A young inspection firm sends two-person crews to examine offshore platform legs. It needs a tethered underwater inspection vehicle that films the steel and measures its corrosion protection. Contracts are waiting, so the first vehicles must reach crews soon and be repairable at the quayside. Electronics must come out without dismantling the vehicle.

The vehicle hovers and works in any attitude, trims neutral in sea water with every sensor aboard, and is recovered by one hook. It is a mid-priced professional tool. Processes and suppliers are open.

The firm already owns the surface supply, the tether and these sensors: imaging sonar 63 x 99 x 32 mm, velocity log 66 mm diameter x 25 mm, contact probe and water sensor, both 25 mm diameter, and a field-gradient electrode pair.

| Need | Target or limit |
|---|---|
| Volume | 20 a year |
| Depth | 300 m, sea water |
| Size, tether off, probe fitted | 900 x 740 x 370 mm |
| Mass in air | 45 kg |
| Supply | 400 V DC, 7.5 A, 3 kW; must also run from 340 V |
| Tether | 300 m, 13 mm diameter, 2.5 mm² cores, one optical fibre |
| Tether pull | 1,470 N, any direction aft, up or sideways |
| Tether bend radius | 65 mm fixed, 156 mm where it flexes |
| Thrust at full tether length, 400 V | 240 N ahead, 200 N sideways, 350 N down |
| Camera sight line | 60° up and down |
| Light | 10,000 lm |
| Contact probe | reaches steel through 50 mm of growth; 350 N push |

**Design reasoning**

## What 300 m of water and tether ask

Sea water at 300 m presses with 1,025 × 9.81 × 300 = 3.0 MPa. On a 114.3 mm housing that is 31 kN on each end, so pressure must close the joints, not load their screws.

The tether's two cores have 0.0172 × 600 / 2.5 = 4.1 ohm. At 7.5 A they lose about 230 W and leave 2,770 W. That power, not the motors, sets the thrust.

## Pushing in every direction

| Choice | Alternative | Why it loses |
|---|---|---|
| Four level thrusters at 45°, four vertical | Four level, two vertical | 350 N down needs 175 N from each of two; a 1 kW unit gives about 157 N. One pair also can't control both pitch and roll |
| Four small pressure tubes | One tube with their 7.2 litres, 350 long | Needs a 162 mm bore; one leak floods all the electronics |
| Frame of polyethylene sheet | 5 kg aluminium frame | Weighs 3.1 kg in water and needs about 4 litres more foam; the sheet just floats |
| Two 24 V converters | One | A single fault stops all eight thrusters |

The vertical thrusters stand at x ±193, y ±257, under 118 mm wells in the top deck. The level ones are sunk into the corners of the lower deck, with axes at z 102, so that their jets pass under the upright nozzles. The price is a thrust line about 35 mm under the centre of mass. At 275 N that is 9.6 N m, which 12 N on each vertical thruster cancels.

Each side is held to 50 A at 24 V. Running ahead, 3 A goes to pitch trim and two level thrusters share what the lamps and electronics leave of the rest: at most 47 × 24 / 2 = 564 W each, against a 1,000 W motor rated at 2 N m. The propeller sits directly on the rotor, with no gearing. The flooded motor needs no shaft seal.

To lie on its side, the vehicle works against a buoyancy centre estimated 13 mm above the mass centre: 38 × 9.81 × 0.013 = 4.8 N m, or about 5 N from each vertical thruster.

## Keeping water out

The camera tube and sensor pod are 114.3 mm outside and 300 long; the two power tubes are 88.9 mm and 250 long. The thinnest sealed wall, 5.15 mm at the large seal bore, carries 3.0 × 57.15 / 5.15 = 33 MPa. 6061-T6 yields near 275 MPa.

Each flange has two radial O-rings and a face ring. The connector cap is 10 mm thick over an 84 mm opening: 1.24 × 3.0 × (42/10)² = 66 MPa when solid, or about 122 MPa across the 11.8 mm ligaments between ports 21.8 mm apart.

The power electronics stand on an aluminium spreader, whose edges press thermal pads against the tube. The tube is bored right through for this.

The camera tilts on a micro servo. A 30 g head at 25 mm needs 0.007 N m; the servo is rated at 0.05 N m.

## Taking the tether's pull off its plug

A braided grip, a shackle and an aluminium yoke carry the pull to two posts that stand through both decks. A slack bight runs on to the plug.

The posts are waisted to 14 mm, which leaves 116.7 mm between them for the 114.3 mm camera drawer. A 1,470 N upward pull at the shackle's pin acts 93 mm behind the posts: 68 N m on each, resisted by 356 N at decks 192 mm apart. At the top of the waist, 78 mm up, that gives 27.8 N m, or 108 MPa with the direct pull. On the shackle's bow, some 30 mm farther out, an oblique pull may reach about 160 MPa, an estimate to be tested.

## Pieces for 20 vehicles a year

Moulds can't pay at this volume, and they would delay the first vehicles. Most of the frame shares one 12 mm sheet. The side webs, the lower saddles and the upper nose saddle sit in 3 mm deck grooves, and barrel nuts take the screws that end inside an upright plate.

| Pieces | Material | Process and what it asks |
|---|---|---|
| Decks, webs, saddles, arches | HDPE, 12 mm | Routed; inside corners take the cutter's radius |
| Skids, thruster shoes | HDPE, 20 mm | Routed, drilled |
| Corner and side posts, sleeves | Acetal | Turned |
| Clamps, cleats | Acetal, 12 mm | Routed, drilled in a jig |
| Log plate | Acetal, 5 mm | Laser cut |
| Tubes, flanges, caps | 6061-T6 | Turned, drilled, hard anodised |
| Tether posts; yoke | 6061-T6 | Turned; milled; both anodised |
| Ball at the sensor head | HDPE | Turned |
| Floats | Rigid closed-cell foam | Milled or routed blocks |
| Ballast; strap bars | 316 stainless | Turned; laser cut |
| Trays | 5052-H32 | Laser cut, four ears bent |
| Heat spreaders | 6061-T6 | Milled |
| Tray rings, camera mount and cradle | PETG | Printed |
| Interface and fuse boards | FR4 | Etched and assembled |

Thrusters, dome, lamps, connectors, converters, speed controllers, computer and webbing are bought. About 11.3 litres of foam at 250 kg/m³ lifts 11.3 × 0.775 = 8.8 kg. Steel ballast then screws into a choice of 13 trim holes.

Eight zinc anodes protect the aluminium. Each has its own screw, so renewing one disturbs no seal.

## Leads that can be unplugged

Every lead that enters a pressure tube does so through a plug. Two supply leads and one fibre lead leave the tether junction. Cleats keep the long leads on the deck, away from the propellers. Inside each power tube, the leads of the fore cap part at a blind-mate connector, so the chassis can slide out.

## Building it, and opening it at the quay

1. Wire each chassis in the open on its closed aft flange, or the pod's on its closed fore flange, slide the tube over it and lock the other end.
2. Fit the lower deck with shoes, level thrusters, posts and yoke.
3. Lay the tubes in their lower saddles, plug them in and close the upper saddles.
4. Add the side webs with vertical thrusters and floats, then the top deck, pod and straps.
5. Fit skids, ballast and belly sensors from below, then the tether.

For service, a key reaches the aft lock screws of the three lower tubes through slots in the lower deck. Once unplugged, their drawers slide out aft between or beside the post waists. The pod's tray stands on the fore flange instead: sliding aft, its 274 mm drawer would meet the top deck at the rim of the hatch, about 90 mm behind the pod, and the pod would have to be lifted out first. Its aft cap comes off and the lead behind it is parted at a plug. With the fore lock screws out, which face up, the drawer then slides forward along the slot in the top deck. Straps and arches stay on.

## Verdict on each target

| Target | Verdict |
|---|---|
| 20 a year | Not shown: no piece made for this vehicle needs a mould, but shop hours and suppliers' lead times, which also decide how soon the first crews are served, have to be worked out |
| 300 m | To be tested; the stresses worked above lie under yield, but depth ratings for the dome, foam, lamps and connectors are still needed |
| Size | Met: 810 x 660 x 329 mm; the shackle leaves with the tether |
| 45 kg | Not shown: 38 kg allowance, but the parts may add up to about 41 kg, too near the limit for an estimate; they have to be weighed |
| Supply | Met at 400 V; at 340 V the current limit drops to 42 A a side, with less thrust, and the tether can leave only 340 − 7.5 × 4.1 = 309 V, which the converters' maker must confirm as an input |
| Tether length and cores | Met by the power budget above |
| Tether pull | To be tested; pressure on the decks may exceed 17 MPa in an upward pull, so the sleeves and washers need wider bearing faces there |
| Tether bend | Fixed: met, about 75 mm against 65. Flexing: missed; the bight bends to about 75 mm and must be inspected. The cable grip needs a longer eye, to give the bight room for 156 mm; its length and the place of the aft lamps, which lie in its way when the pull is square to the side, have to be worked out over the shackle's whole swing, clear of the rear thrusters |
| Thrust | To be tested; estimates are 275 N ahead, 235 N sideways, 410 N down |
| Any attitude | To be tested; needs about 5 N from each vertical thruster in roll and 6 N in pitch |
| Camera | Up: met, 68° before the sensor ball blocks the sight line. Down: met, clear to about 80°; the contact probe's spike stands 88 mm to port, and the water sensor ends 12 mm behind the camera's tilt axis |
| Light | Met: 8 × 1,500 = 12,000 lm |
| Probe | Reach met: 70 mm ahead of the frame. Push to be tested; the 10 mm spike sees 350 / 78.5 = 4.5 MPa. The thrusters can hold only about 275 N, and the brief asks for just 240 N ahead, so the 350 N is taken as a brief knock, which the buyer has to confirm |
| Sensors aboard | Met: all five have seats |
| Neutral trim | To be set in salt water; weight and displacement must be summed first, as only 0.8 kg of ballast can come off |
| One-hook recovery | Not shown: a bridle joins two 500 kg straps, but the pendant that takes the hook needs a rated load too |
| Electronics access | Met: the three lower tubes have drawers that slide out aft, and the pod has one that slides out forward once its aft cap is off |
| Quayside repair | Electronics as above. Open for the vertical thrusters: they stand 8 mm up in the top deck, and their way out has to be worked out |
| Mid price | Not costed |

Two weak spots remain. The rear vertical nozzle clears the rear level one by about 3.7 mm at rest and perhaps under 0.5 mm after long thrust, because its arm has no screw in the top deck. A snagged vehicle hauled hard could make them touch, so the arm must be tied to the top deck or the nozzles set farther apart before release. The contact probe also pushes off centre. On the centre line its spike would cross the camera's sight line from about 32° down, so the shorter water sensor lies there and the probe stands 88 mm to port. A 350 N push therefore turns the vehicle with 350 × 0.088 = 31 N m. The level thrusters, on arms of about 0.38 m, must counter it with 31 / (4 × 0.38) = 20 N each, at some cost in thrust ahead.

The model that follows still has the short grip eye with the aft lamps in its way. I won't release it until both are changed, because the tether's bend misses a need of the brief.

design.py (build123d, millimetres) builds the pieces and their assembly, and ends with product, the parts list, where each made piece names the folder of its shop programs. Its other words: bodies: what moves as one, the first standing still; joins: how the copies of a body hold; joints: a tree, each at 0 in the pose drawn; flexible: thin and springy; cables: drawn only; order: each copy with the way it comes from, and how far; show: about six seconds of the product at work; slack: loose by nature, but captive; yearly: how many are made in a year; spec: the ratings, loads, sizes and flows of such a product; drives: what moves each axis; balances: it walks, flies, swims or balances. Part 1 of 4:

FILE: design.py
"""Tethered inspection ROV: two HDPE decks, eight thrusters, four pressure tubes. The bow points to -x."""
import math
from collections import defaultdict

from build123d import *


# ---------------------------------------------------------------- frame
LENGTH, WIDTH, HEIGHT = 740, 660, 240
PLATE, GAP = 12, 180  # sheet, room between the decks
GROOVE, GROOVE_PLAY, POCKET_PLAY, SEAT_LEAD_IN = 3, 0.6, 0.3, 1  # seats of webs and posts
CEILING = HEIGHT - PLATE
FLOOR = CEILING - GAP
BELLY = FLOOR - PLATE
CORNER_R, EDGE_R, INNER_R = 45, 2, 4
NOTCH_Y, NOTCH_X, SLOT_Y = 145, -288, 60  # bow notch and the pod's slot
HATCH_X, HATCH_R, HORN_W = 50, 155, 24
HORNS = [((72, -165), (35, -103), (-42, -76)), ((8, 163), (18, 105), (48, 75))]
WINDOW_Y, WINDOW_X, WINDOW_R = (205, 305), (132, 112), 18  # inboard, outboard
WELL_X, WELL_Y, WELL_D = 193, 257, 118
OVAL_X, OVAL_Y, OVAL_L, OVAL_W = -308, 215, 96, 54
EYE_X, EYE_Y, EYE_D = 318, 184, 80
TRIANGLE, TRIANGLE_R = ((152, 167), (277, 179), (224, 63)), 22
HANDLE_X, HANDLE_W, HANDLE_L, HANDLE_R = 334, 32, 236, 12
BELLY_SLOTS = ((-130, 70, 70), (150, 120, 80))  # x, length, width of the drain and cable slots
KEY_SLOT_W, LEAD_HOLE_X, LEAD_HOLE_D = 14, -214, 20  # for a key at the lock screws of the tubes; for the sonar's plug
POST_D, CORNER_POST, POST_Y, POST_THREAD = 18, (345, 310), 317, 23
POST_L = GAP + 2 * GROOVE
WEB_Y, WEB_FOOT, WEB_NOSE, WEB_SHOULDER, WEB_ARM_Z = 175, 150, -308, 150, 195
WEB_REAR_Z = 115  # the rear arm has no screw in the top deck, so it reaches down to the thrusters' leads to stay stiff
WEB_TOP_SCREWS, WEB_FOOT_SCREWS = (-232, -25, 115), (-130, 130)
SADDLE_X, SPLIT_Z, TIE_Y, TIE_NUT_Z = 70, 105, 65, 148
LINER, LINER_SQUEEZE = 2, 0.4  # rubber round each tube, squeezed when the halves of a saddle meet
SADDLE_HALF = WEB_Y - PLATE / 2 - GROOVE_PLAY
NOSE_X, NOSE_HALF, NOSE_SCREW_Y, NOSE_WING, NOSE_WING_Z = -236, 78, 96, 108, 203
ARCH_R, ARCH_SCREW_Y, ARCH_HALF, ARCH_LUG = 66, 75, 85, 9
BARREL_D, BARREL_HOLE, BARREL_IN, BARREL_BORE = 10, 9.9, 15, 25  # cross dowel, tight so that it stays in line; its place from the edge, the screw's hole
TEE_D, TEE_HOLE, TEE_L, TEE_FLANGE_D, TEE_FLANGE = 7.6, 7.5, 9, 19, 1.5  # tee nuts in the lower deck, for all that is screwed on from below
SKID_L, SKID_W, SKID_RAMP, SKID_FLOOR, SKID_BORE = 690, 20, 20, 14, 13
SKID_WEB_SCREWS, SKID_DECK_SCREWS, SKID_RELIEF = (-25, 25), (-260, 260), (54, 144, 9)  # relief: from, to, depth
CLEAR = {2: 2.4, 2.5: 2.9, 3: 3.4, 4: 4.5, 5: 5.5, 6: 6.6, 8: 9}
PITCH = {2: 0.4, 2.5: 0.45, 3: 0.5, 4: 0.7, 5: 0.8, 6: 1, 8: 1.25, 10: 1.5, 12: 1, 14: 1.5, 24: 1.5, 36: 2}

# ---------------------------------------------------------------- floats, ballast, tether, straps
FLOAT_L, FLOAT_H, FLOAT_W, FLOAT_OFFSET = 127, 82, 113, 28  # the hole lies off centre, clear of the thrusters
FLOAT_SCREWS = (-112, -FLOAT_OFFSET, 112)
FLOAT_Z = CEILING - FLOAT_H / 2
FLOAT_NOTCH = (34, 40)  # room for a key at the screws of a vertical thruster
CHEEK_L, CHEEK_H, CHEEK_T, CHEEK_R, CHEEK_SCREW_X, CHEEK_SCREW_Z = 260, 178, 22, 15, 38, 120
CHEEK_ACCESS = 20  # holes over the float screws
SLAB_SIZE, SLAB_T, SLAB_PLAY = (105, 72), 25.5, 0.05  # slabs of foam between the camera tube and the pod
SLAB_STACKS = (((NOSE_X - SADDLE_X) / 2, 6), (0, 5))  # middle, count
STERN_FLOAT_L, STERN_FLOAT_Y, STERN_FLOAT_DROP, STERN_FLOAT_PLAY = 106, (-22, 96), 45, 0.5  # its sides from the post, its foot under the top of the yoke
MID_Z = FLOOR + GAP / 2
SLEEVE_D, SLEEVE_HOLE, SLEEVE_HEAD_D, SLEEVE_HEAD, SLEEVE_THREAD = 13.8, 14, 30, 3, 20
BALLAST_D, BALLAST_T, TRIM_Y = 40, 20, 130  # 200 g each
TRIM_X, TRIM_MIDDLE_X = (-160, -22, 22, 160, 205, 290), 50  # trim holes on both sides and on the centre line
BALLAST_PLACES = ((205, -TRIM_Y), (290, -TRIM_Y), (290, TRIM_Y), (TRIM_MIDDLE_X, 0))  # these set it level
TETHER_X, TETHER_POST_D, TETHER_HOLE, TETHER_PLAY, TETHER_THREAD = 265, 25, 20, 0.2, 30  # each post stands right through both decks
WAIST_D, WAIST_Z, WAIST_TAPER = 14, (84, 120), 24  # the tubes' drawers pass on both sides of a post's waist
YOKE_Z, YOKE_T, YOKE_REACH, YOKE_LEG, YOKE_BOSS, YOKE_R, YOKE_EYE, YOKE_ANODE = 180, 15, 93, 24, 36, 6, 8.5, (27, 48)
YOKE_TOP, YOKE_WALL = YOKE_Z + YOKE_T, (YOKE_BOSS - TETHER_HOLE) / 2
TETHER_SLEEVE_L = CEILING - YOKE_TOP
SHACKLE_PIN, SHACKLE_BAR, SHACKLE_JAW, SHACKLE_REACH = 8, 7.5, 16, 36  # reach: from the pin's axis to the inside of the bow
TETHER_D, TETHER_ANGLE, TETHER_PULL = 13, -75, 1470
GRIP_D, GRIP_L, GRIP_CORD, GRIP_SPREAD, GRIP_FERRULE, GRIP_MOUTH = 17, 110, 5, 19, 56, 230  # the cable grip; its ferrule and mouth from the shackle's pin
BIGHT_REACH, BIGHT_R = 145, 80  # the slack bight between plug and grip: its corner behind the plug, and its radius
JUNCTION_AT, JUNCTION_SIZE, JUNCTION_SCREWS = (232, 0), (44, 40, 34), 24  # in line with the shackle, so that the bight bends alike to both sides
JUNCTION_Z = CEILING - JUNCTION_SIZE[2] / 2
STRAP_X, STRAP_W, STRAP_T, STRAP_LEAN = 79, 38, 2, 22
STRAP_BAR, STRAP_BAR_Y, STRAP_BAR_SCREWS, STRAP_GAP, STRAP_LAP_Z = (70, 18, 4), 155, 52, 1.6, 70  # each end is a sewn eye on a steel bar, which also pinches it
BRIDLE_ROOT_X, BRIDLE_W, BRIDLE_FOLD = -22, 25, 26  # the fold is the slack that brings the hook over the centre of mass, at x = -20
PENDANT_W, PENDANT_PATH = 32, ((78, 0), (126, 0), (170, -56), (250, -68))

# ---------------------------------------------------------------- thrusters: inlet at z = 0, flow along +z, pad toward +x
NOZZLE_R, NOZZLE_BORE_R, NOZZLE_L, HUB_R, NOSE_TIP, TAIL_TIP = 70.5, 58.5, 66, 29, -70, 90
PAD_R, PAD_SIZE, PAD_PITCH, PAD_THREAD = 76, 40, 25, 13.5
PROPELLER_R, BLADES, BLADE_TWIST = 57.25, 3, 72
SHAFT_D, STATOR_D, STATOR_Z, STATOR_L, BELL_D = 8, 43, 12, 30, 53
LEAD_Z = -24  # where the lead leaves the nose cone
VECTOR_ANGLE, VECTORED_FRONT, VECTORED_REAR, VECTORED_Z = 45, (-297, 247), (301, 237), 102
# The vectored thrusters are sunk in the corners of the lower deck, so that the level jets pass under the upright nozzles and outboard of their noses
WELL_SEAT, WELL_SEAT_D, WELL_PLAY = 9, 132, 1
BAY_W, BAY_ENDS = (102, 78), ((46, 22), (-38, 12))  # the opening for a nozzle: widths at inlet and outlet; reach and corner radius inboard and outboard
SHOE_T, SHOE_R, SHOE_RELIEF, SHOE_SCREWS = 20, 10, (70, 56, 6), ((58, 0), (0, 57), (-50, 0), (0, -57))  # the plate that bridges it from below; x points inboard
PAD_SEAT = BELLY - VECTORED_Z + PAD_R
VERTICAL_Z = CEILING + WELL_SEAT - WELL_PLAY - NOZZLE_L / 2

# ---------------------------------------------------------------- pressure tubes: 4 inch and 3 inch class
LARGE = dict(od=114.3, id=101.6, seal=104, bore=84, length=300, bolt_r=54, bolts=6, face_r=46, tray_r=45.5, lock=7.2)
SMALL = dict(od=88.9, id=77, seal=77, bore=58, length=250, bolt_r=40.5, bolts=4, face_r=33, tray_r=32.5, lock=6.4)  # bored right through for the thermal pads
LIP, SPIGOT, SPIGOT_PLAY, LOCK_Z, LOCK_ANGLE = 10, 24, 0.1, 4, 20  # both lock screws face a slot in the lower deck
PRY_D, PRY_W, PRY_DEPTH = 16, 2, 3.5  # notches under a flange's lip, for a blade
ANODE_D, ANODE_L, ANODE_CORE_D, ANODE_CORE_L, ANODE_BEAD, ANODE_IN = 12, 22, 7, 23, 3, 6.2  # zinc cast on a steel tube; its own screw lies so far inside a cap's rim, outside the seal
ANODE_ANGLES = {"Connector cap": 270, "Pod cap": 90, "Power cap": 0}  # away from the floats
CORD, GLAND_DEPTH, GLAND_W, GLAND_Z = 3, 2.4, 4, (9.5, 16.5)  # radial O-rings and their grooves
FACE_CORD, FACE_DEPTH, FACE_W = 2, 1.5, 2.8  # face O-ring and its groove
RELIEF, RELIEF_L, SEAL_L = 0.7, 7, 25  # the O-rings pass the lock holes untouched
CAP, PILOT, PILOT_PLAY, LEAD_IN, TRAY_THREAD = 8, 2, 0.2, 0.5, 8
DOME_R, DOME_WALL, DOME_LIP_R, DOME_LIP = 47, 5, 50, 5
RING_THROAT_R, RING_RECESS_R = DOME_R + 0.5, DOME_LIP_R + 0.2
BOW_X, CAMERA_Z, POD_Z = -297, 112, 252  # centres of dome and ball
CAMERA_TUBE_X = BOW_X + LIP + LARGE["length"]  # aft end of each tube
POD_X, POWER_X, POWER_Y, POWER_Z = 85, 115, 118, 98
TETHER_Y = (LARGE["od"] / 2 + POWER_Y - SMALL["od"] / 2) / 2  # the tether posts stand behind the gaps between the tubes
BALL_R, BALL_FLAT, BALL_BAND = 52, 45, 6
BALL_BORE_D, BALL_BORE_L, ELECTRODE_HOLE, ELECTRODE_PLAY, BALL_PORT = 24, 24, 15.5, 0.2, 6
BALL_LOCK_Z, BALL_LOCK_L = -35, 16  # a nylon set screw locks the thread
NECK_D, NECK_THREAD, NECK_THREAD_L, NECK_BORE, NECK_END = 50, 36, 16, 24, 10
NECK_L = POD_X - LARGE["length"] - LIP - CAP - BOW_X - BALL_FLAT
PORT_RINGS = ((34, 9, 90), (13.5, 3, 30))  # radius, count, first angle of the camera tube's ports
POD_PORT_R, THRUSTER_PORT_X, POWER_PORT_Y = 22, 17, 21
PLUG_L, SOCKET_L, SLEEVE_GAP = 22, 14, 6.5  # from the cap to the end of a plug, of its socket, and to its sleeve

# ---------------------------------------------------------------- inside the tubes: x from the aft end of the tube, in the pod from its fore end
TRAY_T, TRAY_BEND_R, TRAY_Z, TRAY_HALF, TRAY_L, TRAY_EAR, TRAY_EAR_Z = 1.5, 1.5, -11, 49, 242, 10, 5
TRAY_X, TRAY_CUTBACK, TRAY_SLOTS, TRAY_SLOT_SIZE = -SPIGOT - TRAY_L / 2, 7, (-45, -122), (10, 40)
RING_D, RING_BORE, RING_T = 100.8, 78, 8
STANDOFF_D, STANDOFF_L = 4.2, 8
BOARD_T = 1.6
INTERFACE_X, INTERFACE_SIZE, INTERFACE_HOLES, INTERFACE_RISE = -87, (116, 72), (100, 64), 20  # it stands above the plugs of the computer
SOCKETS = {"link starboard": (51, 22), "link port": (51, 11), "sonar": (6, 30), "velocity log": (16, 30), "auxiliary 1": (26, 30), "auxiliary 2": (36, 30),
           "sensor pod": (53, 0.5), "water sensor": (53, -11), "contact probe": (39.5, -31), "depth sensor": (-42, -19),
           "computer 5 V": (-51, 22), "network 5 V": (-51, 9), "autopilot I2C": (-51, -2), "leak probe": (-51, -15),
           "autopilot pulses": (-42, -30), "signals starboard": (-10.5, -30), "signals port": (13.5, -30)}  # pin 1, on the interface board
COMPUTER_X, COMPUTER_SIZE, COMPUTER_HOLES, STACK = -183, (85, 56), (58, 49), 11  # Raspberry Pi hole pattern; its card draws out toward the camera mount
SWITCH_X, FIBRE_X, MODULE_HOLES, MODULE_SIZE, PILLAR = -191, -80, (36, 36), (66, 45), 5
MOUNT_T, MOUNT_H, MOUNT_L, MOUNT_NOSE_R, MOUNT_SCREWS = 10, 19, 76, 12, (54, 70)
SERVO_SIZE, SERVO_AXIS, SERVO_EARS, SERVO_EAR_T = (23, 24, 12), 6, (-8.5, 19.5), 2
HORN_D, HORN_Y, HORN_T, HORN_HOLES = 16, 16, 2, 11
CRADLE_X, CRADLE_T, CRADLE_SIZE, CAMERA_SIZE, CAMERA_HOLES = -13, 3, 36, 32, 28
SPREADER_T, SPREADER_PLAY, PAD_T, PAD_SQUEEZE, DOWEL_D, DOWEL_L, DOWEL_IN = 8, 0.4, 1.5, 0.25, 3, 12, 7
SPREADER_HALF = SMALL["id"] / 2 - PAD_T + PAD_SQUEEZE
LAND_H, LAND_L = 0.65, 12  # the ends of the spreader shield the ends of the pads
SPREADER_L = SMALL["length"] - 2 * SPIGOT - SPREADER_PLAY
SPREADER_X = -SPIGOT - SPREADER_L / 2
WIRE_SLOT_X, WIRE_SLOT_Y, WIRE_SLOT = -124, 26, (19, 12)
ESC_X, ESC_Y, ESC_HOLES = (-80, -168), 14.5, 62
CONVERTER_X, CONVERTER_SIZE, CONVERTER_HOLES = -83, (111, 36, 9.4), (96, 26)  # its 400 V end lies at the aft flange
FUSE_X, FUSE_SIZE, FUSE_HOLES, FUSE_SPACER = -183, (80, 58), (72, 50), 4
FUSE_INPUTS, FUSE_PITCH = ((33, 11), (33, -7)), 11  # on the board; the four plus terminals stand in a square on one side, the minus terminals on the other
FUSE_SOCKETS = {"lamps": (-33, 17), "signals": (-35, 2.5), "link": (-33, -12), "brake": (27.3, -25)}  # pin 1, on the board
RESISTOR_AT, RESISTOR_SIZE = (-85, 27.5), (21, 16, 5)
BRACKET_Y, BRACKET_Z, BRACKET_REACH, BRACKET_W, BRACKET_T = 30.5, 10.5, 13, 7, 1.2
DRAWER_X, DRAWER_SCREW_Y, DRAWER_NOSE, DRAWER_PLAY, DRAWER_WALL = -210, 28.5, (44, 9), 0.2, 2
EARTH_STUD, LUG_T, LUG_OFFSET, LUG_H, SERRATED_T = (-36, 3), 0.8, 6, 8, 0.4
TAPPING_PILOT = 2.5
PHASE_D = 7  # the three phases of a thruster, 3.3 mm2 each in PTFE
FIBRE_BEND, PIGTAIL_BEND = 10, 15  # bend radius of the fibre lead and of its pigtail in the camera tube, in diameters

# ---------------------------------------------------------------- lamps and sensors
LAMP_D, LAMP_L, LAMP_GRIP, LAMP_PORT = 37, 70, 22, 8
CLAMP_R, CLAMP_FOOT, CLAMP_FOOT_W, CLAMP_LUG, CLAMP_TOP, CLAMP_SLIT, CLAMP_SCREW_X = 25, 37, 30, 13, 35, 6.5, 29
LAMP_X, LAMP_Y, LOWER_LAMP = 344, 273, (-320, 116)  # under the corners of the top deck, and beside the dome
UP_LAMP_X, UP_LAMP_Z, UP_LAMP_TILT = -288, 209, 72
UP_LAMP_RISE, UP_LAMP_ROLL, SIDE_PORT_Z = 15, 15, -39  # it stands high in its clamp, above the thruster, with its leads at the sides
PROBE_D, PROBE_Y, PROBE_CLAMPS, PROBE_CLAMP_SIZE, PROBE_EARS, PROBE_SCREWS = 25, 88, (-268, -190), (34, 29), (70, 14), 54
PROBE_WAIST_D, PROBE_TAIL_X, PROBE_L, PROBE_TIP_X, SPIKE_D, SPIKE_IN = 22, -150, 155, -LENGTH / 2 - 70, 10, 25  # the tip reaches steel through 50 of growth
CLEAT_H, CLEAT_SLOT, CLEAT_EYE, CLEAT_SCREW, CLEAT_EDGES = 20, 6.5, PROBE_D / 2, 12, (-8, 21)
CHAIN_Y, RISER_Y, PROBE_LEAD_Y = 212, 184, 45  # where the long leads run
SONAR_X, SONAR_Y, SONAR_SIZE, SONAR_HOLES = -275, 113, (63, 99, 32), (22, 70)  # sheltered under the top deck
LOG_X, LOG_D, LOG_H, LOG_HOLES = -35, 66, 25, (32, 32)
LOG_PLATE, LOG_SCREW_Y, LOG_HEAD_HOLE = (48, 142, 5), 60, 18  # the log comes off downward on its plate; its own screws' heads lie in holes of the deck

UP, DOWN, AFT, FORE = Vector(0, 0, 1), Vector(0, 0, -1), Vector(1, 0, 0), Vector(-1, 0, 0)
SIDES = (1, -1)
BOARDS = ((1, "starboard"), (-1, "port"))
ON = (Align.CENTER, Align.CENTER, Align.MIN)
UNDER = (Align.CENTER, Align.CENTER, Align.MAX)


def facing(point, way, across=None):
    """A place whose z looks along way."""
    return Plane(origin=point, x_dir=across, z_dir=way).location


def both(points):
    """The points on both sides of the centre line."""
    return [(x, side * y) for x, y in points for side in SIDES]


def grid(size, x=0, y=0):
    return [(x + i * size[0] / 2, y + j * size[1] / 2) for i in SIDES for j in SIDES]


def polar(radius, count, first=0):
    return [(radius * math.cos(a), radius * math.sin(a)) for a in (math.radians(first + 360 * k / count) for k in range(count))]


def section(points):
    """A half section (radius, z) to revolve."""
    with BuildSketch(Plane.XZ) as half:
        Polygon(*points, align=None)
    return half.sketch


def rounded(points):
    """A polygon of (x, y) or (x, y, corner radius)."""
    with BuildSketch() as shape:
        Polygon(*[p[:2] for p in points], align=None)
        for x, y, radius in (p for p in points if len(p) == 3):
            fillet(shape.vertices().sort_by_distance((x, y, 0))[0], radius)
    face = shape.sketch.face()
    return face if face.normal_at().Z > 0 else -face


def symmetric(points):
    """A polygon from its right half, listed from the bottom up."""
    return rounded([*points, *[(-p[0], *p[1:]) for p in reversed(points)]])


def bore(places, diameter, depth):
    with Locations(*places):
        Cylinder(diameter / 2, depth, align=UNDER, mode=Mode.SUBTRACT)


def tapped(places, size, depth, drilled=0):
    bore(places, size, depth)
    if drilled:
        bore(places, size - PITCH[size], drilled)


def level(points, z, way=UP):
    return [facing((x, y, z), way) for x, y in points]


def thruster_place(x, y, z, flow, pad):
    return facing((x, y, z), flow, pad) * Pos(0, 0, -NOZZLE_L / 2)


def pad_screws(place, plate=PLATE):
    """Where the four screws of a thruster bear, one plate behind its pad."""
    return [place * facing((PAD_R + plate, y, z), AFT) for y, z in grid((PAD_PITCH, PAD_PITCH), y=NOZZLE_L / 2)]


COS, SIN = math.cos(math.radians(VECTOR_ANGLE)), math.sin(math.radians(VECTOR_ANGLE))
THRUSTERS = {}  # name: place, hand. The front vectored pair has one hand and the rear pair the other, so their torques cancel in surge and in sway
for side, board in BOARDS:
    THRUSTERS[f"front {board} vectored"] = thruster_place(VECTORED_FRONT[0], side * VECTORED_FRONT[1], VECTORED_Z, (COS, side * SIN, 0), DOWN), 1
    THRUSTERS[f"rear {board} vectored"] = thruster_place(VECTORED_REAR[0], side * VECTORED_REAR[1], VECTORED_Z, (COS, -side * SIN, 0), DOWN), -1
    THRUSTERS[f"front {board} vertical"] = thruster_place(-WELL_X, side * WELL_Y, VERTICAL_Z, UP, (0, -side, 0)), side
    THRUSTERS[f"rear {board} vertical"] = thruster_place(WELL_X, side * WELL_Y, VERTICAL_Z, UP, (0, -side, 0)), -side

SHOES = {f"{end} {board} vectored": facing((x, side * y, BELLY), UP, (math.copysign(COS, x), -side * SIN, 0))
         for side, board in BOARDS for end, (x, y) in (("front", VECTORED_FRONT), ("rear", VECTORED_REAR))}
POSTS = grid([2 * at for at in CORNER_POST]) + both([(0, POST_Y)])
TETHER_POSTS = both([(TETHER_X, TETHER_Y)])
SHACKLE = Pos(TETHER_X + YOKE_REACH, 0, YOKE_Z + YOKE_T / 2) * Rot(Z=TETHER_ANGLE)
JUNCTION_HOLES = [(s * JUNCTION_SCREWS / 2, 0) for s in SIDES]
JUNCTION_FEET = [(JUNCTION_AT[0] + x, JUNCTION_AT[1]) for x, _ in JUNCTION_HOLES]
CLEATS = {FLOOR: [(x, s * y, s * side) for x, y, side in ((-142, CHAIN_Y, -1), (142, CHAIN_Y, -1), (228, RISER_Y, 1)) for s in SIDES],
          BELLY: [*[(x, s * y, s * side) for x, y, side in ((-100, PROBE_Y, -1), (20, PROBE_Y, -1), (40, PROBE_LEAD_Y, 1)) for s in SIDES],
                  (-95, -PROBE_LEAD_Y, -1)]}  # the eye, and the side of its screw
CLEAT_HOLES = {z: [(x, y + side * CLEAT_SCREW) for x, y, side in cleats] for z, cleats in CLEATS.items()}
TOP_SCREWS = both([*[(x, WEB_Y) for x in WEB_TOP_SCREWS], (NOSE_X, NOSE_SCREW_Y)])
TIES = both([(x, TIE_Y) for x in (NOSE_X, -SADDLE_X, SADDLE_X)])
PROBES = {"Contact probe": -PROBE_Y, "Water sensor": 0}  # the long spike stays out of the camera's line of sight
PROBE_HOLES = [(x, y + s * PROBE_SCREWS / 2) for y in PROBES.values() for x in PROBE_CLAMPS for s in SIDES]
STRAP_BARS = grid((2 * STRAP_X, 2 * STRAP_BAR_Y))
STRAP_SCREWS = [(x + s * STRAP_BAR_SCREWS / 2, y) for x, y in STRAP_BARS for s in SIDES]
SHOE_HOLES = [tuple((place * Pos(point)).position)[:2] for place in SHOES.values() for point in SHOE_SCREWS]
LOG_SCREWS = both([(LOG_X, LOG_SCREW_Y)])
TEE_NUTS = [*both([(x, TRIM_Y) for x in TRIM_X]), (TRIM_MIDDLE_X, 0), *STRAP_SCREWS, *both([(x, WEB_Y) for x in SKID_DECK_SCREWS]),
            *SHOE_HOLES, *PROBE_HOLES, *LOG_SCREWS, *CLEAT_HOLES[BELLY]]
CAMERA_PORTS = [point for ring in PORT_RINGS for point in polar(*ring)]
POD_PORTS = [(0, s * POD_PORT_R) for s in SIDES]
THRUSTER_PORTS = [(s * THRUSTER_PORT_X, 0) for s in SIDES]
POWER_PORTS = [(0, s * POWER_PORT_Y) for s in SIDES]
BRACKET_HOLES = [(s * BRACKET_Y, BRACKET_Z) for s in SIDES]
MOUNT_X = BOW_X - CAMERA_TUBE_X


def bolt_circle(size):
    return polar(size["bolt_r"], size["bolts"], 0 if size is LARGE else 45)


def anode_seat(piece, size):
    return polar(size["od"] / 2 - ANODE_IN, 1, ANODE_ANGLES[piece])


def lock_places(radius, z):
    """The seats of a flange's two lock screws."""
    return [facing((radius * x, radius * y, z), (x, y, 0)) for s in SIDES for x, y in polar(1, 1, 270 + s * LOCK_ANGLE)]


# ================================================================ frame
def side_windows():
    window = symmetric([(half_x, at_y, WINDOW_R) for half_x, at_y in zip(WINDOW_X, WINDOW_Y)])
    return [window, window.rotate(Axis.Z, 180)]


def is_side_window(wire):
    middle = wire.bounding_box().center()
    return abs(middle.X) < WINDOW_R and abs(middle.Y) > WINDOW_Y[0]


def thruster_bays():
    """Each is wide at the nozzle's inlet, which lies inboard at the bow and outboard at the stern.
    With the lamps above it off, a thruster lifts out slantwise toward the inboard end, between the decks."""
    bays = []
    for name, place in SHOES.items():
        half = [(x, width / 2, radius) for (x, radius), width in zip(BAY_ENDS, BAY_W if "front" in name else BAY_W[::-1])]
        bays.append(Pos(0, 0, -BELLY) * place * rounded([*half, *[(x, -y, radius) for x, y, radius in reversed(half)]]))
    return bays


def deck_outline(top):
    """Outline and openings of a deck."""
    x, y = LENGTH / 2, WIDTH / 2
    half = [(x, y, CORNER_R), (-x, y, CORNER_R), (-x, NOTCH_Y, 20), (NOTCH_X, SLOT_Y, 20)]
    if top:
        half.append((HATCH_X, SLOT_Y))
    blank = rounded([*half, *[(p[0], -p[1], *p[2:]) for p in reversed(half)]])
    windows, bays, wells = side_windows(), thruster_bays(), grid((2 * WELL_X, 2 * WELL_Y))
    triangles = [rounded([(px, side * py, TRIANGLE_R) for px, py in TRIANGLE]) for side in SIDES]
    with BuildSketch() as deck:
        add(blank)
        add(windows, mode=Mode.SUBTRACT)
        with Locations(*[Pos(well) * Rot(Z=90) for well in wells]):
            Circle(WELL_D / 2, mode=Mode.SUBTRACT)
        with Locations((HANDLE_X, 0)):
            RectangleRounded(HANDLE_W, HANDLE_L, HANDLE_R, mode=Mode.SUBTRACT)
        if top:
            add(triangles, mode=Mode.SUBTRACT)
            with Locations(*both([(EYE_X, EYE_Y)])):
                Circle(EYE_D / 2, mode=Mode.SUBTRACT)
            with Locations(*both([(OVAL_X, OVAL_Y)])):
                Ellipse(OVAL_L / 2, OVAL_W / 2, mode=Mode.SUBTRACT)
            with Locations((HATCH_X, 0)):
                Circle(HATCH_R, mode=Mode.SUBTRACT)
            for horn in HORNS:
                SlotArc(Edge.make_three_point_arc(*horn), HORN_W)
            on_rim = [v for v in deck.vertices() if abs(math.hypot(v.X - HATCH_X, v.Y) - HATCH_R) < 0.01 and v.X < HATCH_R]
            fillet(on_rim, INNER_R + 2)
        else:
            add(bays, mode=Mode.SUBTRACT)
            on_wells = [v for v in deck.vertices() if any(abs(math.dist((v.X, v.Y), well) - WELL_D / 2) < 0.01 for well in wells)]
            fillet([v for v in on_wells if abs(v.X) > WELL_X + 1], EDGE_R + 1)
            for at_x, length, width in BELLY_SLOTS:
                with Locations((at_x, 0)):
                    RectangleRounded(length, width, WINDOW_R, mode=Mode.SUBTRACT)
            for at_x, at_y, axis_z in ((CAMERA_TUBE_X, 0, CAMERA_Z), *[(POWER_X, s * POWER_Y, POWER_Z) for s in SIDES]):
                with Locations((at_x - LOCK_Z / 2, at_y)):
                    SlotCenterToCenter(round(2 * (axis_z - BELLY) * math.tan(math.radians(LOCK_ANGLE))), KEY_SLOT_W, rotation=90, mode=Mode.SUBTRACT)
            with Locations((LEAD_HOLE_X, PROBE_Y)):
                Circle(LEAD_HOLE_D / 2, mode=Mode.SUBTRACT)
    return deck.sketch


def round_seat(point, diameter):
    with BuildSketch() as seat, Locations(point):
        Circle(diameter / 2)
    return seat.sketch


def deck_seats(top):
    """By depth: grooves for the webs and saddles, pockets for the posts and thrusters."""
    wide, run_out = PLATE + GROOVE_PLAY, INNER_R + 1
    fore, aft = (WEB_NOSE, WEB_SHOULDER + 10) if top else (-WEB_FOOT, WEB_FOOT)
    grooves = [(point, aft - fore + 2 * run_out, wide) for point in both([((fore + aft) / 2, WEB_Y)])]
    grooves.append(((NOSE_X, 0), wide, 2 * ((NOSE_WING if top else NOSE_HALF) + run_out)))
    if not top:
        grooves += [((s * SADDLE_X, 0), wide, 2 * WEB_Y) for s in SIDES]
    seats = []
    for point, long, across_it in grooves:
        with BuildSketch() as seat, Locations(point):
            RectangleRounded(long, across_it, INNER_R)
        seats.append(seat.sketch)
    seats += [round_seat(point, POST_D + POCKET_PLAY) for point in POSTS]
    if top:
        return {GROOVE: seats, WELL_SEAT: [round_seat(point, WELL_SEAT_D) for point in grid((2 * WELL_X, 2 * WELL_Y))]}
    return {GROOVE: seats}


def deck_holes(top):
    """Round holes of a deck, by diameter."""
    if top:
        return {CLEAR[5]: grid((2 * LAMP_X, 2 * LAMP_Y)) + grid(SONAR_HOLES, SONAR_X, SONAR_Y) + JUNCTION_FEET, CLEAR[6]: POSTS + TOP_SCREWS, TETHER_HOLE: TETHER_POSTS}
    return {CLEAR[5]: both([LOWER_LAMP]), CLEAR[6]: POSTS + TIES + both([(x, WEB_Y) for x in WEB_FOOT_SCREWS + SKID_WEB_SCREWS]),
            TEE_HOLE: TEE_NUTS + CLEAT_HOLES[FLOOR], LOG_HEAD_HOLE: grid(LOG_HOLES, LOG_X), TETHER_HOLE: TETHER_POSTS}


def deck(top):
    outline, seats = deck_outline(top), deck_seats(top)
    face_z, inward = (0, UP) if top else (PLATE, DOWN)
    with BuildPart() as part:
        extrude(outline, PLATE, dir=UP)
        fillet(part.edges().group_by(Axis.Z)[-1], EDGE_R)
        if not top:  # the straps run round the lower edges of the windows
            windows = [wire for wire in part.faces().sort_by(Axis.Z)[0].inner_wires() if is_side_window(wire)]
            fillet([edge for wire in windows for edge in wire.edges()], EDGE_R)
        for depth, shapes in seats.items():
            for seat in shapes:
                extrude(seat.moved(Pos(0, 0, face_z)), depth, dir=inward, mode=Mode.SUBTRACT)
        for seat in seats[GROOVE]:
            mouth = Face(seat.wire().offset_2d(SEAT_LEAD_IN)).moved(Pos(0, 0, face_z))
            loft([mouth, seat.face().moved(Pos(0, 0, face_z + inward.Z * SEAT_LEAD_IN))], ruled=True, mode=Mode.SUBTRACT)
        for diameter, points in deck_holes(top).items():
            bore(level(points, PLATE), diameter, PLATE)
    return part.part


def make_top_deck():
    return deck(top=True)


def make_lower_deck():
    return deck(top=False)


def thruster_shoe_outline():
    with BuildSketch() as shape:
        Polygon(*SHOE_SCREWS, align=None)
        offset(amount=SHOE_R)
    return shape.sketch


def thruster_shoe_seats():
    """By depth: the relief for the nozzle, and the pocket that locates its pad."""
    seats = {}
    for long, wide, depth in (SHOE_RELIEF, (PAD_SIZE + GROOVE_PLAY, PAD_SIZE + GROOVE_PLAY, PAD_SEAT)):
        with BuildSketch() as seat:
            RectangleRounded(long, wide, INNER_R + 2)
        seats[depth] = seat.sketch
    return seats


def make_thruster_shoe():
    """Carries a vectored thruster; its top lies against the belly."""
    outline, seats = thruster_shoe_outline(), thruster_shoe_seats()
    with BuildPart() as part:
        extrude(outline, SHOE_T, dir=DOWN)
        for depth, seat in seats.items():
            extrude(seat, depth, dir=DOWN, mode=Mode.SUBTRACT)
        bore(level(SHOE_SCREWS, 0), CLEAR[6], SHOE_T)
        bore(level(grid((PAD_PITCH, PAD_PITCH)), 0), CLEAR[5], SHOE_T)
    return part.part


def upright(outline, holes=(), barrels=(), edge_holes=()):
    """A plate that stands on edge: outline, holes (diameter, points), barrel nut seats and screw holes in its edges (point, way out, depth)."""
    with BuildPart() as part:
        extrude(outline, PLATE / 2, both=True)
        for diameter, points in (*holes, (BARREL_HOLE, barrels)):
            if points:
                bore(level(points, PLATE / 2), diameter, PLATE)
        for (x, y), way, depth in edge_holes:
            bore([facing((x, y, 0), (0, way, 0))], CLEAR[6], depth)
    return part.part


FOOT_Z, HEAD_Z = FLOOR - GROOVE, CEILING + GROOVE
LARGE_SEAT, SMALL_SEAT = (size["od"] + 2 * (LINER - LINER_SQUEEZE) for size in (LARGE, SMALL))
TIES_THROUGH = [((s * TIE_Y, FOOT_Z), -1, SPLIT_Z - FOOT_Z) for s in SIDES]
TIES_BLIND = [((s * TIE_Y, SPLIT_Z), -1, TIE_NUT_Z + 12 - SPLIT_Z) for s in SIDES]
TIE_NUTS = [(s * TIE_Y, TIE_NUT_Z) for s in SIDES]


def side_web():
    arm_x, arm_z, feet = WELL_X + PAD_SIZE / 2 + 3, VERTICAL_Z - PAD_SIZE / 2 - 3, WEB_FOOT_SCREWS + SKID_WEB_SCREWS
    outline = rounded([(WEB_FOOT, FOOT_Z), (WEB_FOOT, WEB_REAR_Z, 12), (arm_x, WEB_REAR_Z, 8), (arm_x, CEILING - 1, 8), (WEB_SHOULDER + 10, CEILING - 1, 8), (WEB_SHOULDER, HEAD_Z), (WEB_NOSE, HEAD_Z),
                       (WEB_NOSE, WEB_ARM_Z, 10), (-arm_x, WEB_ARM_Z, 6), (-arm_x, arm_z, 6), (-WEB_FOOT, arm_z - 15, 12), (-WEB_FOOT, FOOT_Z)])
    pads = [p for s in SIDES for p in grid((PAD_PITCH, PAD_PITCH), s * WELL_X, VERTICAL_Z)]
    floats = [(x, FLOAT_Z) for x in FLOAT_SCREWS] + [(s * CHEEK_SCREW_X, CHEEK_SCREW_Z) for s in SIDES]
    return dict(outline=outline, holes=[(CLEAR[5], [*pads, (UP_LAMP_X, UP_LAMP_Z)]), (CLEAR[6], floats)],
                barrels=[(x, HEAD_Z - BARREL_IN) for x in WEB_TOP_SCREWS] + [(x, FOOT_Z + BARREL_IN) for x in feet],
                edge_holes=[((x, HEAD_Z), 1, BARREL_BORE) for x in WEB_TOP_SCREWS] + [((x, FOOT_Z), -1, BARREL_BORE) for x in feet])


def cradled(blank, seats):
    """The blank less a U-shaped seat for each tube: (y, z, diameter, the way it opens)."""
    with BuildSketch() as shape:
        add(blank)
        for y, z, diameter, way in seats:
            with Locations((y, z)):
                Circle(diameter / 2, mode=Mode.SUBTRACT)
            with Locations((y, z + way * diameter / 2)):
                Rectangle(diameter, diameter, mode=Mode.SUBTRACT)
    return shape.sketch


def tube_seats(way):
    return [(0, CAMERA_Z, LARGE_SEAT, way), *[(s * POWER_Y, POWER_Z, SMALL_SEAT, way) for s in SIDES]]


def lower_saddle():
    return dict(outline=cradled(symmetric([(SADDLE_HALF, FOOT_Z), (SADDLE_HALF, SPLIT_Z)]), tube_seats(1)), edge_holes=TIES_THROUGH)


def upper_saddle():
    blank = symmetric([(SADDLE_HALF, SPLIT_Z), (SADDLE_HALF, CEILING - 1), (ARCH_HALF, CEILING - 1, INNER_R), (ARCH_HALF, POD_Z)])
    return dict(outline=cradled(blank, [*tube_seats(-1), (0, POD_Z, LARGE_SEAT, 1)]),
                barrels=TIE_NUTS + [(s * ARCH_SCREW_Y, POD_Z - BARREL_IN) for s in SIDES],
                edge_holes=TIES_BLIND + [((s * ARCH_SCREW_Y, POD_Z), 1, BARREL_BORE) for s in SIDES])


def lower_nose_saddle():
    return dict(outline=cradled(symmetric([(NOSE_HALF, FOOT_Z), (NOSE_HALF, SPLIT_Z)]), tube_seats(1)[:1]), edge_holes=TIES_THROUGH)


def upper_nose_saddle():
    blank = symmetric([(NOSE_HALF, SPLIT_Z), (NOSE_HALF, NOSE_WING_Z - 18, 12), (NOSE_WING, NOSE_WING_Z - 2, 8), (NOSE_WING, HEAD_Z)])
    return dict(outline=cradled(blank, [tube_seats(-1)[0], (0, POD_Z, 2 * SLOT_Y, 1)]),
                barrels=TIE_NUTS + [(s * NOSE_SCREW_Y, HEAD_Z - BARREL_IN) for s in SIDES],
                edge_holes=TIES_BLIND + [((s * NOSE_SCREW_Y, HEAD_Z), 1, BARREL_BORE - 2) for s in SIDES])


def pod_arch():
    with BuildSketch() as shape:
        Circle(ARCH_R)
        Rectangle(2 * ARCH_HALF, ARCH_LUG, align=(Align.CENTER, Align.MIN))
        Rectangle(2 * ARCH_HALF, 2 * ARCH_R, align=(Align.CENTER, Align.MAX), mode=Mode.SUBTRACT)
        fillet([v for v in shape.vertices() if abs(v.Y - ARCH_LUG) < 0.01 and abs(v.X) < ARCH_R], INNER_R)
        Circle(LARGE_SEAT / 2, mode=Mode.SUBTRACT)
    return dict(outline=shape.sketch, edge_holes=[((s * ARCH_SCREW_Y, ARCH_LUG), 1, ARCH_LUG) for s in SIDES])


def make_side_web():
    return upright(**side_web())


def make_lower_saddle():
    return upright(**lower_saddle())


def make_upper_saddle():
    return upright(**upper_saddle())


def make_lower_nose_saddle():
    return upright(**lower_nose_saddle())


def make_upper_nose_saddle():
    return upright(**upper_nose_saddle())


def make_pod_arch():
    return upright(**pod_arch())


def skid_outline():
    """Seen from the side; the two reliefs bridge the straps and the screws of the web."""
    end, (near, far, depth) = SKID_L / 2, SKID_RELIEF
    return symmetric([(end - SKID_RAMP, 0, 30), (end, BELLY - 12, 6), (end, BELLY), (far + depth, BELLY), (far, BELLY - depth, 8), (near, BELLY - depth, 8), (near - depth, BELLY)])


def make_skid():
    outline = skid_outline()
    with BuildPart() as part:
        extrude(outline, SKID_W / 2, both=True)
        seats = [facing((x, 0, 0), (0, -1, 0)) for x in SKID_WEB_SCREWS + SKID_DECK_SCREWS]
        bore(seats, CLEAR[6], BELLY)
        bore(seats, SKID_BORE, BELLY - SKID_FLOOR)
    return part.part


def make_strap_bar():
    long, wide, thick = STRAP_BAR
    with BuildPart() as part:
        with BuildSketch():
            RectangleRounded(long, wide, INNER_R)
            with Locations(*[(s * STRAP_BAR_SCREWS / 2, 0) for s in SIDES]):
                Circle(CLEAR[6] / 2, mode=Mode.SUBTRACT)
        extrude(amount=thick)
    return part.part


def make_post():
    with BuildPart() as part:
        Cylinder(POST_D / 2, POST_L, align=ON)
        chamfer(part.edges().filter_by(GeomType.CIRCLE), LEAD_IN)
        tapped([Pos(0, 0, POST_L), facing((0, 0, 0), DOWN)], 6, POST_THREAD, POST_THREAD + 3 * PITCH[6])
    return part.part


def tether_journal(end, shoulder):
    """(radius, z) from an end of a tether post to its shoulder."""
    radius = (TETHER_HOLE - TETHER_PLAY) / 2
    return [(radius - LEAD_IN, end), (radius, end + math.copysign(LEAD_IN, shoulder - end)), (radius, shoulder), (TETHER_POST_D / 2, shoulder)]


def tether_waist():
    low, high = WAIST_Z
    return [(TETHER_POST_D / 2, low - WAIST_TAPER), (WAIST_D / 2, low), (WAIST_D / 2, high), (TETHER_POST_D / 2, high + WAIST_TAPER)]


def make_tether_post():
    """One shoulder stands on the lower deck, the other carries the yoke. The washers of both screws seat on its ends."""
    half = section([(0, BELLY), *tether_journal(BELLY, FLOOR), *tether_waist(), *reversed(tether_journal(HEIGHT, YOKE_Z)), (0, HEIGHT)])
    with BuildPart() as part:
        revolve(half, Axis.Z)
        tapped([Pos(0, 0, HEIGHT), facing((0, 0, BELLY), DOWN)], 8, TETHER_THREAD, TETHER_THREAD + 3 * PITCH[8])
    return part.part


def tether_yoke_outline():
    """Two legs run from the bosses on the posts to the eye."""
    angle, boss, half = math.atan2(TETHER_Y, YOKE_REACH), YOKE_BOSS / 2, YOKE_LEG / 2
    nose, crotch = (YOKE_REACH + s * half / math.sin(angle) for s in SIDES)
    leg = [(boss, (nose - boss) * math.tan(angle)), (boss, TETHER_Y + boss), (-boss, TETHER_Y + boss), (-boss, TETHER_Y - boss), (crotch - (TETHER_Y - boss) / math.tan(angle), TETHER_Y - boss)]
    return rounded([(nose, 0, half), *[(x, y, YOKE_R) for x, y in leg], (crotch, 0, YOKE_R), *[(x, -y, YOKE_R) for x, y in reversed(leg)]])


YOKE_LOCKS = [facing((-YOKE_BOSS / 2, s * TETHER_Y, YOKE_T / 2), FORE) for s in SIDES]


def make_tether_yoke():
    """Two set screws lock it to the posts and bond these to its anodes."""
    outline = tether_yoke_outline()
    with BuildPart() as part:
        extrude(outline, YOKE_T, dir=UP)
        bore(level(both([(0, TETHER_Y)]), YOKE_T), TETHER_HOLE, YOKE_T)
        bore([Pos(YOKE_REACH, 0, YOKE_T)], YOKE_EYE, YOKE_T)
        tapped(level(both([YOKE_ANODE]), YOKE_T), 4, YOKE_T)
        tapped(YOKE_LOCKS, 5, YOKE_BOSS / 2)
    return part.part


def make_tether_sleeve():
    """Stands between the yoke and the top deck."""
    with BuildPart() as part:
        Cylinder(TETHER_POST_D / 2, TETHER_SLEEVE_L, align=ON)
        chamfer(part.edges().filter_by(GeomType.CIRCLE), LEAD_IN)
        Hole(TETHER_HOLE / 2)
    return part.part


def block_float(notched):
    with BuildPart() as part:
        Box(FLOAT_L, FLOAT_H, FLOAT_W, align=UNDER)
        if notched:
            with Locations(((FLOAT_L - FLOAT_NOTCH[0]) / 2, 0)):
                Box(FLOAT_NOTCH[0], FLOAT_H, FLOAT_NOTCH[1], align=UNDER, mode=Mode.SUBTRACT)
        bore([Pos(-FLOAT_OFFSET, 0)], SLEEVE_HOLE, FLOAT_W)
    return part.part


def make_end_float():
    return block_float(notched=True)


def make_middle_float():
    return block_float(notched=False)


CHEEK_HOLES = [(s * CHEEK_SCREW_X, CHEEK_SCREW_Z - MID_Z) for s in SIDES]
CHEEK_ACCESS_HOLES = [(s * x, FLOAT_Z - MID_Z) for x in FLOAT_SCREWS[:2] for s in SIDES]


def make_cheek_float():
    with BuildPart() as part:
        with BuildSketch():
            RectangleRounded(CHEEK_L, CHEEK_H, CHEEK_R)
        extrude(amount=-CHEEK_T)
        bore(level(CHEEK_HOLES, 0), SLEEVE_HOLE, CHEEK_T)
        bore(level(CHEEK_ACCESS_HOLES, 0), CHEEK_ACCESS, CHEEK_T)
    return part.part


STERN_FLOAT_TOP, STERN_FLOAT_STEP, STERN_FLOAT_HOLE = TETHER_SLEEVE_L - STERN_FLOAT_PLAY, (YOKE_BOSS + STERN_FLOAT_PLAY) / 2, TETHER_POST_D + STERN_FLOAT_PLAY


def make_stern_float():
    """Threaded on a tether post. It lies on the yoke, at z = 0, and its step against the boss keeps it from turning."""
    inboard, outboard = STERN_FLOAT_Y
    with BuildPart() as part:
        with BuildSketch(Plane.YZ):
            Polygon((inboard, 0), (STERN_FLOAT_STEP, 0), (STERN_FLOAT_STEP, -STERN_FLOAT_DROP), (outboard, -STERN_FLOAT_DROP), (outboard, STERN_FLOAT_TOP), (inboard, STERN_FLOAT_TOP), align=None)
        extrude(amount=STERN_FLOAT_L / 2, both=True)
        bore([Pos(0, 0, STERN_FLOAT_TOP)], STERN_FLOAT_HOLE, STERN_FLOAT_TOP)
    return part.part


def float_slab_outline():
    with BuildSketch() as shape:
        Rectangle(*SLAB_SIZE)
        with Locations(*both([(0, (POD_Z - CAMERA_Z) / 2)])):
            Circle(LARGE["od"] / 2 + SLAB_PLAY, mode=Mode.SUBTRACT)
    return shape.sketch


def make_float_slab():
    """Glued up into two blocks and sanded to length; the tubes and saddles shut them in."""
    outline = float_slab_outline()
    with BuildPart() as part:
        extrude(outline, SLAB_T, dir=UP)
    return part.part


def sleeve(length):
    """Keeps the screw from crushing the foam; its tip is at z = 0."""
    with BuildPart() as part:
        Cylinder(SLEEVE_D / 2, length, align=UNDER)
        with Locations((0, 0, -length)):
            Cylinder(SLEEVE_HEAD_D / 2, SLEEVE_HEAD, align=UNDER)
        chamfer(part.edges().group_by(Axis.Z)[-1], LEAD_IN)
        if length > SLEEVE_THREAD + 5:
            tapped([Pos()], 6, SLEEVE_THREAD, SLEEVE_THREAD + 3)
        else:
            tapped([Pos()], 6, length + SLEEVE_HEAD)
    return part.part


def make_float_sleeve():
    return sleeve(FLOAT_W)


def make_cheek_sleeve():
    return sleeve(CHEEK_T)


def make_ballast():
    with BuildPart() as part:
        Cylinder(BALLAST_D / 2, BALLAST_T, align=UNDER)
        chamfer(part.edges().filter_by(GeomType.CIRCLE), LEAD_IN)
        Hole(CLEAR[6] / 2)
    return part.part


def lamp_clamp_outline():
    """The foot points to -y, the lugs to +x."""
    with BuildSketch() as shape:
        Circle(CLAMP_R)
        Rectangle(CLAMP_FOOT_W, CLAMP_FOOT, align=(Align.CENTER, Align.MAX))
        Rectangle(CLAMP_TOP, 2 * CLAMP_LUG, align=(Align.MIN, Align.CENTER))
        fillet([v for v in shape.vertices() if abs(math.hypot(v.X, v.Y) - CLAMP_R) < 0.01], INNER_R)
        fillet(shape.vertices().group_by(Axis.X)[-1], EDGE_R)
        Circle(LAMP_D / 2, mode=Mode.SUBTRACT)
        Rectangle(CLAMP_TOP, CLAMP_SLIT, align=(Align.MIN, Align.CENTER), mode=Mode.SUBTRACT)
    return shape.sketch


PINCH = facing((CLAMP_SCREW_X, CLAMP_LUG, 0), (0, 1, 0))


def make_lamp_clamp():
    outline = lamp_clamp_outline()
    with BuildPart() as part:
        extrude(outline, PLATE / 2, both=True)
        tapped([facing((0, -CLAMP_FOOT, 0), (0, -1, 0))], 5, PAD_THREAD, PAD_THREAD + 2)
        tapped([PINCH], 4, 2 * CLAMP_LUG)
        bore([PINCH], CLEAR[4], CLAMP_LUG)
    return part.part


def probe_clamp_outline():
    """Holds a probe by its waist against the deck, which lies at y = 0."""
    (width, height), (span, ear) = PROBE_CLAMP_SIZE, PROBE_EARS
    blank = symmetric([(width / 2, -height, 10), (width / 2, -ear, INNER_R), (span / 2, -ear, EDGE_R), (span / 2, 0)])
    return cradled(blank, [(0, -PROBE_D / 2, PROBE_WAIST_D, 1)])

def make_probe_clamp():
    return upright(probe_clamp_outline(), edge_holes=[((s * PROBE_SCREWS / 2, 0), 1, PROBE_EARS[1]) for s in SIDES])


def cable_cleat_outline():
    """Bridges a lead; the deck lies at y = 0."""
    near, far = CLEAT_EDGES
    return cradled(rounded([(near, 0), (near, -CLEAT_H, INNER_R), (far, -CLEAT_H, EDGE_R), (far, 0)]), [(0, -CLEAT_EYE, CLEAT_SLOT, 1), (0, -CLEAT_EYE / 2, CLEAT_SLOT, 1)])


def make_cable_cleat():
    return upright(cable_cleat_outline(), edge_holes=[((CLEAT_SCREW, 0), 1, CLEAT_H)])


LOG_PLATE_HOLES = {CLEAR[5]: grid(LOG_HOLES), CLEAR[6]: both([(0, LOG_SCREW_Y)])}


def make_log_plate():
    long, wide, thick = LOG_PLATE
    with BuildPart() as part:
        with BuildSketch():
            RectangleRounded(long, wide, WINDOW_R)
        extrude(amount=thick)
        for diameter, points in LOG_PLATE_HOLES.items():
            bore(level(points, thick), diameter, thick)
    return part.part


# ================================================================ pressure tubes
def tube_mouth(size):
    """The bore at one end: (radius, depth)."""
    seal = size["seal"] / 2
    step = [(seal, SEAL_L), (size["id"] / 2, SEAL_L + 3)] if size["id"] < size["seal"] else []
    return [(seal + RELIEF, 0), (seal + RELIEF, RELIEF_L), (seal, RELIEF_L + 2), *step]


def tube(size):
    outside, length, mouth = size["od"] / 2, size["length"], tube_mouth(size)
    half = section([(outside, 0), (outside, -length), *[(r, depth - length) for r, depth in mouth], *[(r, -depth) for r, depth in reversed(mouth)]])
    with BuildPart() as part:
        revolve(half, Axis.Z)
        bore(lock_places(outside, -LOCK_Z) + lock_places(outside, LOCK_Z - length), CLEAR[3], LIP)
    return part.part


def make_large_tube():
    return tube(LARGE)


def make_power_tube():
    return tube(SMALL)


def flange(size):
    """The lip stands on the tube's end at z = 0, and the spigot goes in below."""
    outside, inside, spigot, root = size["od"] / 2, size["bore"] / 2, (size["seal"] - SPIGOT_PLAY) / 2, size["seal"] / 2 - GLAND_DEPTH
    grooves = [p for z in GLAND_Z for p in ((spigot, -z), (root, -z), (root, -z - GLAND_W), (spigot, -z - GLAND_W))]
    half = section([(inside + LEAD_IN, LIP), (outside, LIP), (outside, 0), (spigot, 0), *grooves, (spigot, 1.5 - SPIGOT), (spigot - LEAD_IN, -SPIGOT), (inside, -SPIGOT), (inside, LIP - LEAD_IN)])
    ends = level([(s * size["tray_r"], 0) for s in SIDES], -SPIGOT, DOWN)
    with BuildPart() as part:
        revolve(half, Axis.Z)
        with BuildSketch(Plane.XY.offset(LIP)):
            Circle(size["face_r"] + FACE_W / 2)
            Circle(size["face_r"] - FACE_W / 2, mode=Mode.SUBTRACT)
        extrude(amount=-FACE_DEPTH, mode=Mode.SUBTRACT)
        tapped(level(bolt_circle(size), LIP), 3, LIP)
        tapped(lock_places(spigot, -LOCK_Z), 3, size["lock"], size["lock"] + 0.8)
        bore(level(both([(0, outside + PRY_D / 2 - PRY_DEPTH)]), PRY_W), PRY_D, PRY_W)
        if size is LARGE:
            tapped(ends, 3, TRAY_THREAD, TRAY_THREAD + 1.5)
        else:
            bore(ends, DOWEL_D + 0.2, DOWEL_L - DOWEL_IN + 1)
            tapped(level([(0, size["tray_r"]), *BRACKET_HOLES], -SPIGOT, DOWN), 3, TRAY_THREAD, TRAY_THREAD + 1.5)
    return part.part


def make_large_flange():
    return flange(LARGE)


def make_power_flange():
    return flange(SMALL)


def cap_section(size):
    pilot, outside = (size["bore"] - PILOT_PLAY) / 2, size["od"] / 2
    return [(pilot - LEAD_IN, -PILOT), (pilot, LEAD_IN - PILOT), (pilot, 0), (outside, 0), (outside, CAP - LEAD_IN), (outside - LEAD_IN, CAP)]


def cap(piece, size, ports):
    half = section([(0, -PILOT), *cap_section(size), (0, CAP)])
    with BuildPart() as part:
        revolve(half, Axis.Z)
        bore(level(bolt_circle(size), CAP), CLEAR[3], CAP)
        tapped(level(anode_seat(piece, size), CAP), 4, CAP)
        for thread, points in ports.items():
            tapped(level(points, CAP), thread, CAP + PILOT)
    return part.part


def make_connector_cap():
    return cap("Connector cap", LARGE, {10: CAMERA_PORTS})


def make_pod_cap():
    return cap("Pod cap", LARGE, {10: POD_PORTS})


def make_power_cap():
    return cap("Power cap", SMALL, {10: POWER_PORTS, 14: THRUSTER_PORTS})


NECK_Z = CAP + NECK_L
NECK_TIP = NECK_Z + NECK_THREAD_L
NECK_RELIEF_D, NECK_RELIEF_L = 33, 4


def make_nose_cap():
    thread, relief = NECK_THREAD / 2, NECK_RELIEF_D / 2
    half = section([(0, -PILOT), *cap_section(LARGE), (NECK_D / 2, CAP), (NECK_D / 2, NECK_Z), (relief, NECK_Z), (relief, NECK_Z + NECK_RELIEF_L),
                    (thread, NECK_Z + NECK_RELIEF_L), (thread, NECK_TIP - 1.5), (thread - 1.5, NECK_TIP), (0, NECK_TIP)])
    with BuildPart() as part:
        revolve(half, Axis.Z)
        bore([facing((0, 0, -PILOT), DOWN)], NECK_BORE, NECK_TIP + PILOT - NECK_END)
        tapped([Pos(0, 0, NECK_TIP)], 10, NECK_TIP)
        bore(level(bolt_circle(LARGE), CAP), CLEAR[3], CAP)
    return part.part


BALL_THREAD_L, BALL_RELIEF_D, BALL_RELIEF_L = 17, 36.6, 5


def make_ball():
    """The head of the field sensor: one electrode lies in its crown, the other behind four ports round its equator, which also let the air out."""
    seat = [facing((0, 0, -BALL_FLAT), DOWN)]
    with BuildPart() as part:
        Sphere(BALL_R)
        # A narrow band at the equator is straight, for the chuck
        with Locations((0, 0, -BALL_FLAT)):
            Cylinder(math.sqrt(BALL_R ** 2 - BALL_BAND ** 2), 2 * BALL_R, align=ON, mode=Mode.INTERSECT)
        bore(seat, NECK_THREAD, BALL_THREAD_L)
        bore([seat[0] * Pos(0, 0, -BALL_THREAD_L)], BALL_RELIEF_D, BALL_RELIEF_L)
        bore(seat, BALL_BORE_D, BALL_BORE_L)
        bore(seat, ELECTRODE_HOLE, 2 * BALL_R)
        bore([facing((BALL_R, 0, 0), AFT), facing((0, BALL_R, 0), (0, 1, 0))], BALL_PORT, 2 * BALL_R)
        tapped([facing((0, BALL_R, BALL_LOCK_Z), (0, 1, 0))], 4, BALL_R)
    return part.part


def make_dome_ring():
    outside, throat, recess = LARGE["od"] / 2, RING_THROAT_R, RING_RECESS_R
    half = section([(recess, 0), (outside, 0), (outside, CAP - LEAD_IN), (outside - LEAD_IN, CAP), (throat, CAP), (throat, DOME_LIP), (recess, DOME_LIP)])
    with BuildPart() as part:
        revolve(half, Axis.Z)
        bore(level(bolt_circle(LARGE), CAP), CLEAR[3], CAP)
    return part.part


# ================================================================ inside the tubes
def tray_holes():
    """Holes in the floor of the tray, by diameter, from its middle."""
    return {STANDOFF_D: grid(INTERFACE_HOLES, INTERFACE_X - TRAY_X) + grid(COMPUTER_HOLES, COMPUTER_X - TRAY_X),
            CLEAR[3]: grid(MODULE_HOLES, SWITCH_X - TRAY_X) + grid(MODULE_HOLES, FIBRE_X - TRAY_X) + [(MOUNT_X + x - TRAY_X, 0) for x in MOUNT_SCREWS]}


def make_tray():
    end, inner = TRAY_L / 2, TRAY_L / 2 - TRAY_T
    channel = rounded([(end, TRAY_Z, TRAY_BEND_R + TRAY_T), (end, TRAY_EAR_Z), (inner, TRAY_EAR_Z), (inner, TRAY_Z + TRAY_T, TRAY_BEND_R),
                       (-inner, TRAY_Z + TRAY_T, TRAY_BEND_R), (-inner, TRAY_EAR_Z), (-end, TRAY_EAR_Z), (-end, TRAY_Z, TRAY_BEND_R + TRAY_T)])
    with BuildPart() as part:
        extrude(Plane.XZ * channel, TRAY_HALF, both=True)
        with BuildSketch():
            with Locations((end, 0), (-end, 0)):
                RectangleRounded(2 * TRAY_CUTBACK, 2 * (TRAY_HALF - TRAY_EAR), EDGE_R)
            with Locations(*[(x - TRAY_X, 0) for x in TRAY_SLOTS]):
                SlotOverall(TRAY_SLOT_SIZE[1], TRAY_SLOT_SIZE[0], rotation=90)
            for diameter, points in tray_holes().items():
                with Locations(*points):
                    Circle(diameter / 2)
        extrude(amount=TRAY_HALF, both=True, mode=Mode.SUBTRACT)
        bore([facing((end, s * LARGE["tray_r"], 0), AFT) for s in SIDES], CLEAR[3], TRAY_L)
    return part.part


def make_tray_ring():
    """Carries the free end of the tray in the tube."""
    with BuildPart() as part:
        Cylinder(RING_D / 2, RING_T, align=UNDER)
        chamfer(part.edges().filter_by(GeomType.CIRCLE), LEAD_IN)
        Hole(RING_BORE / 2)
        bore(level([(s * LARGE["tray_r"], 0) for s in SIDES], 0), TAPPING_PILOT, RING_T)
    return part.part
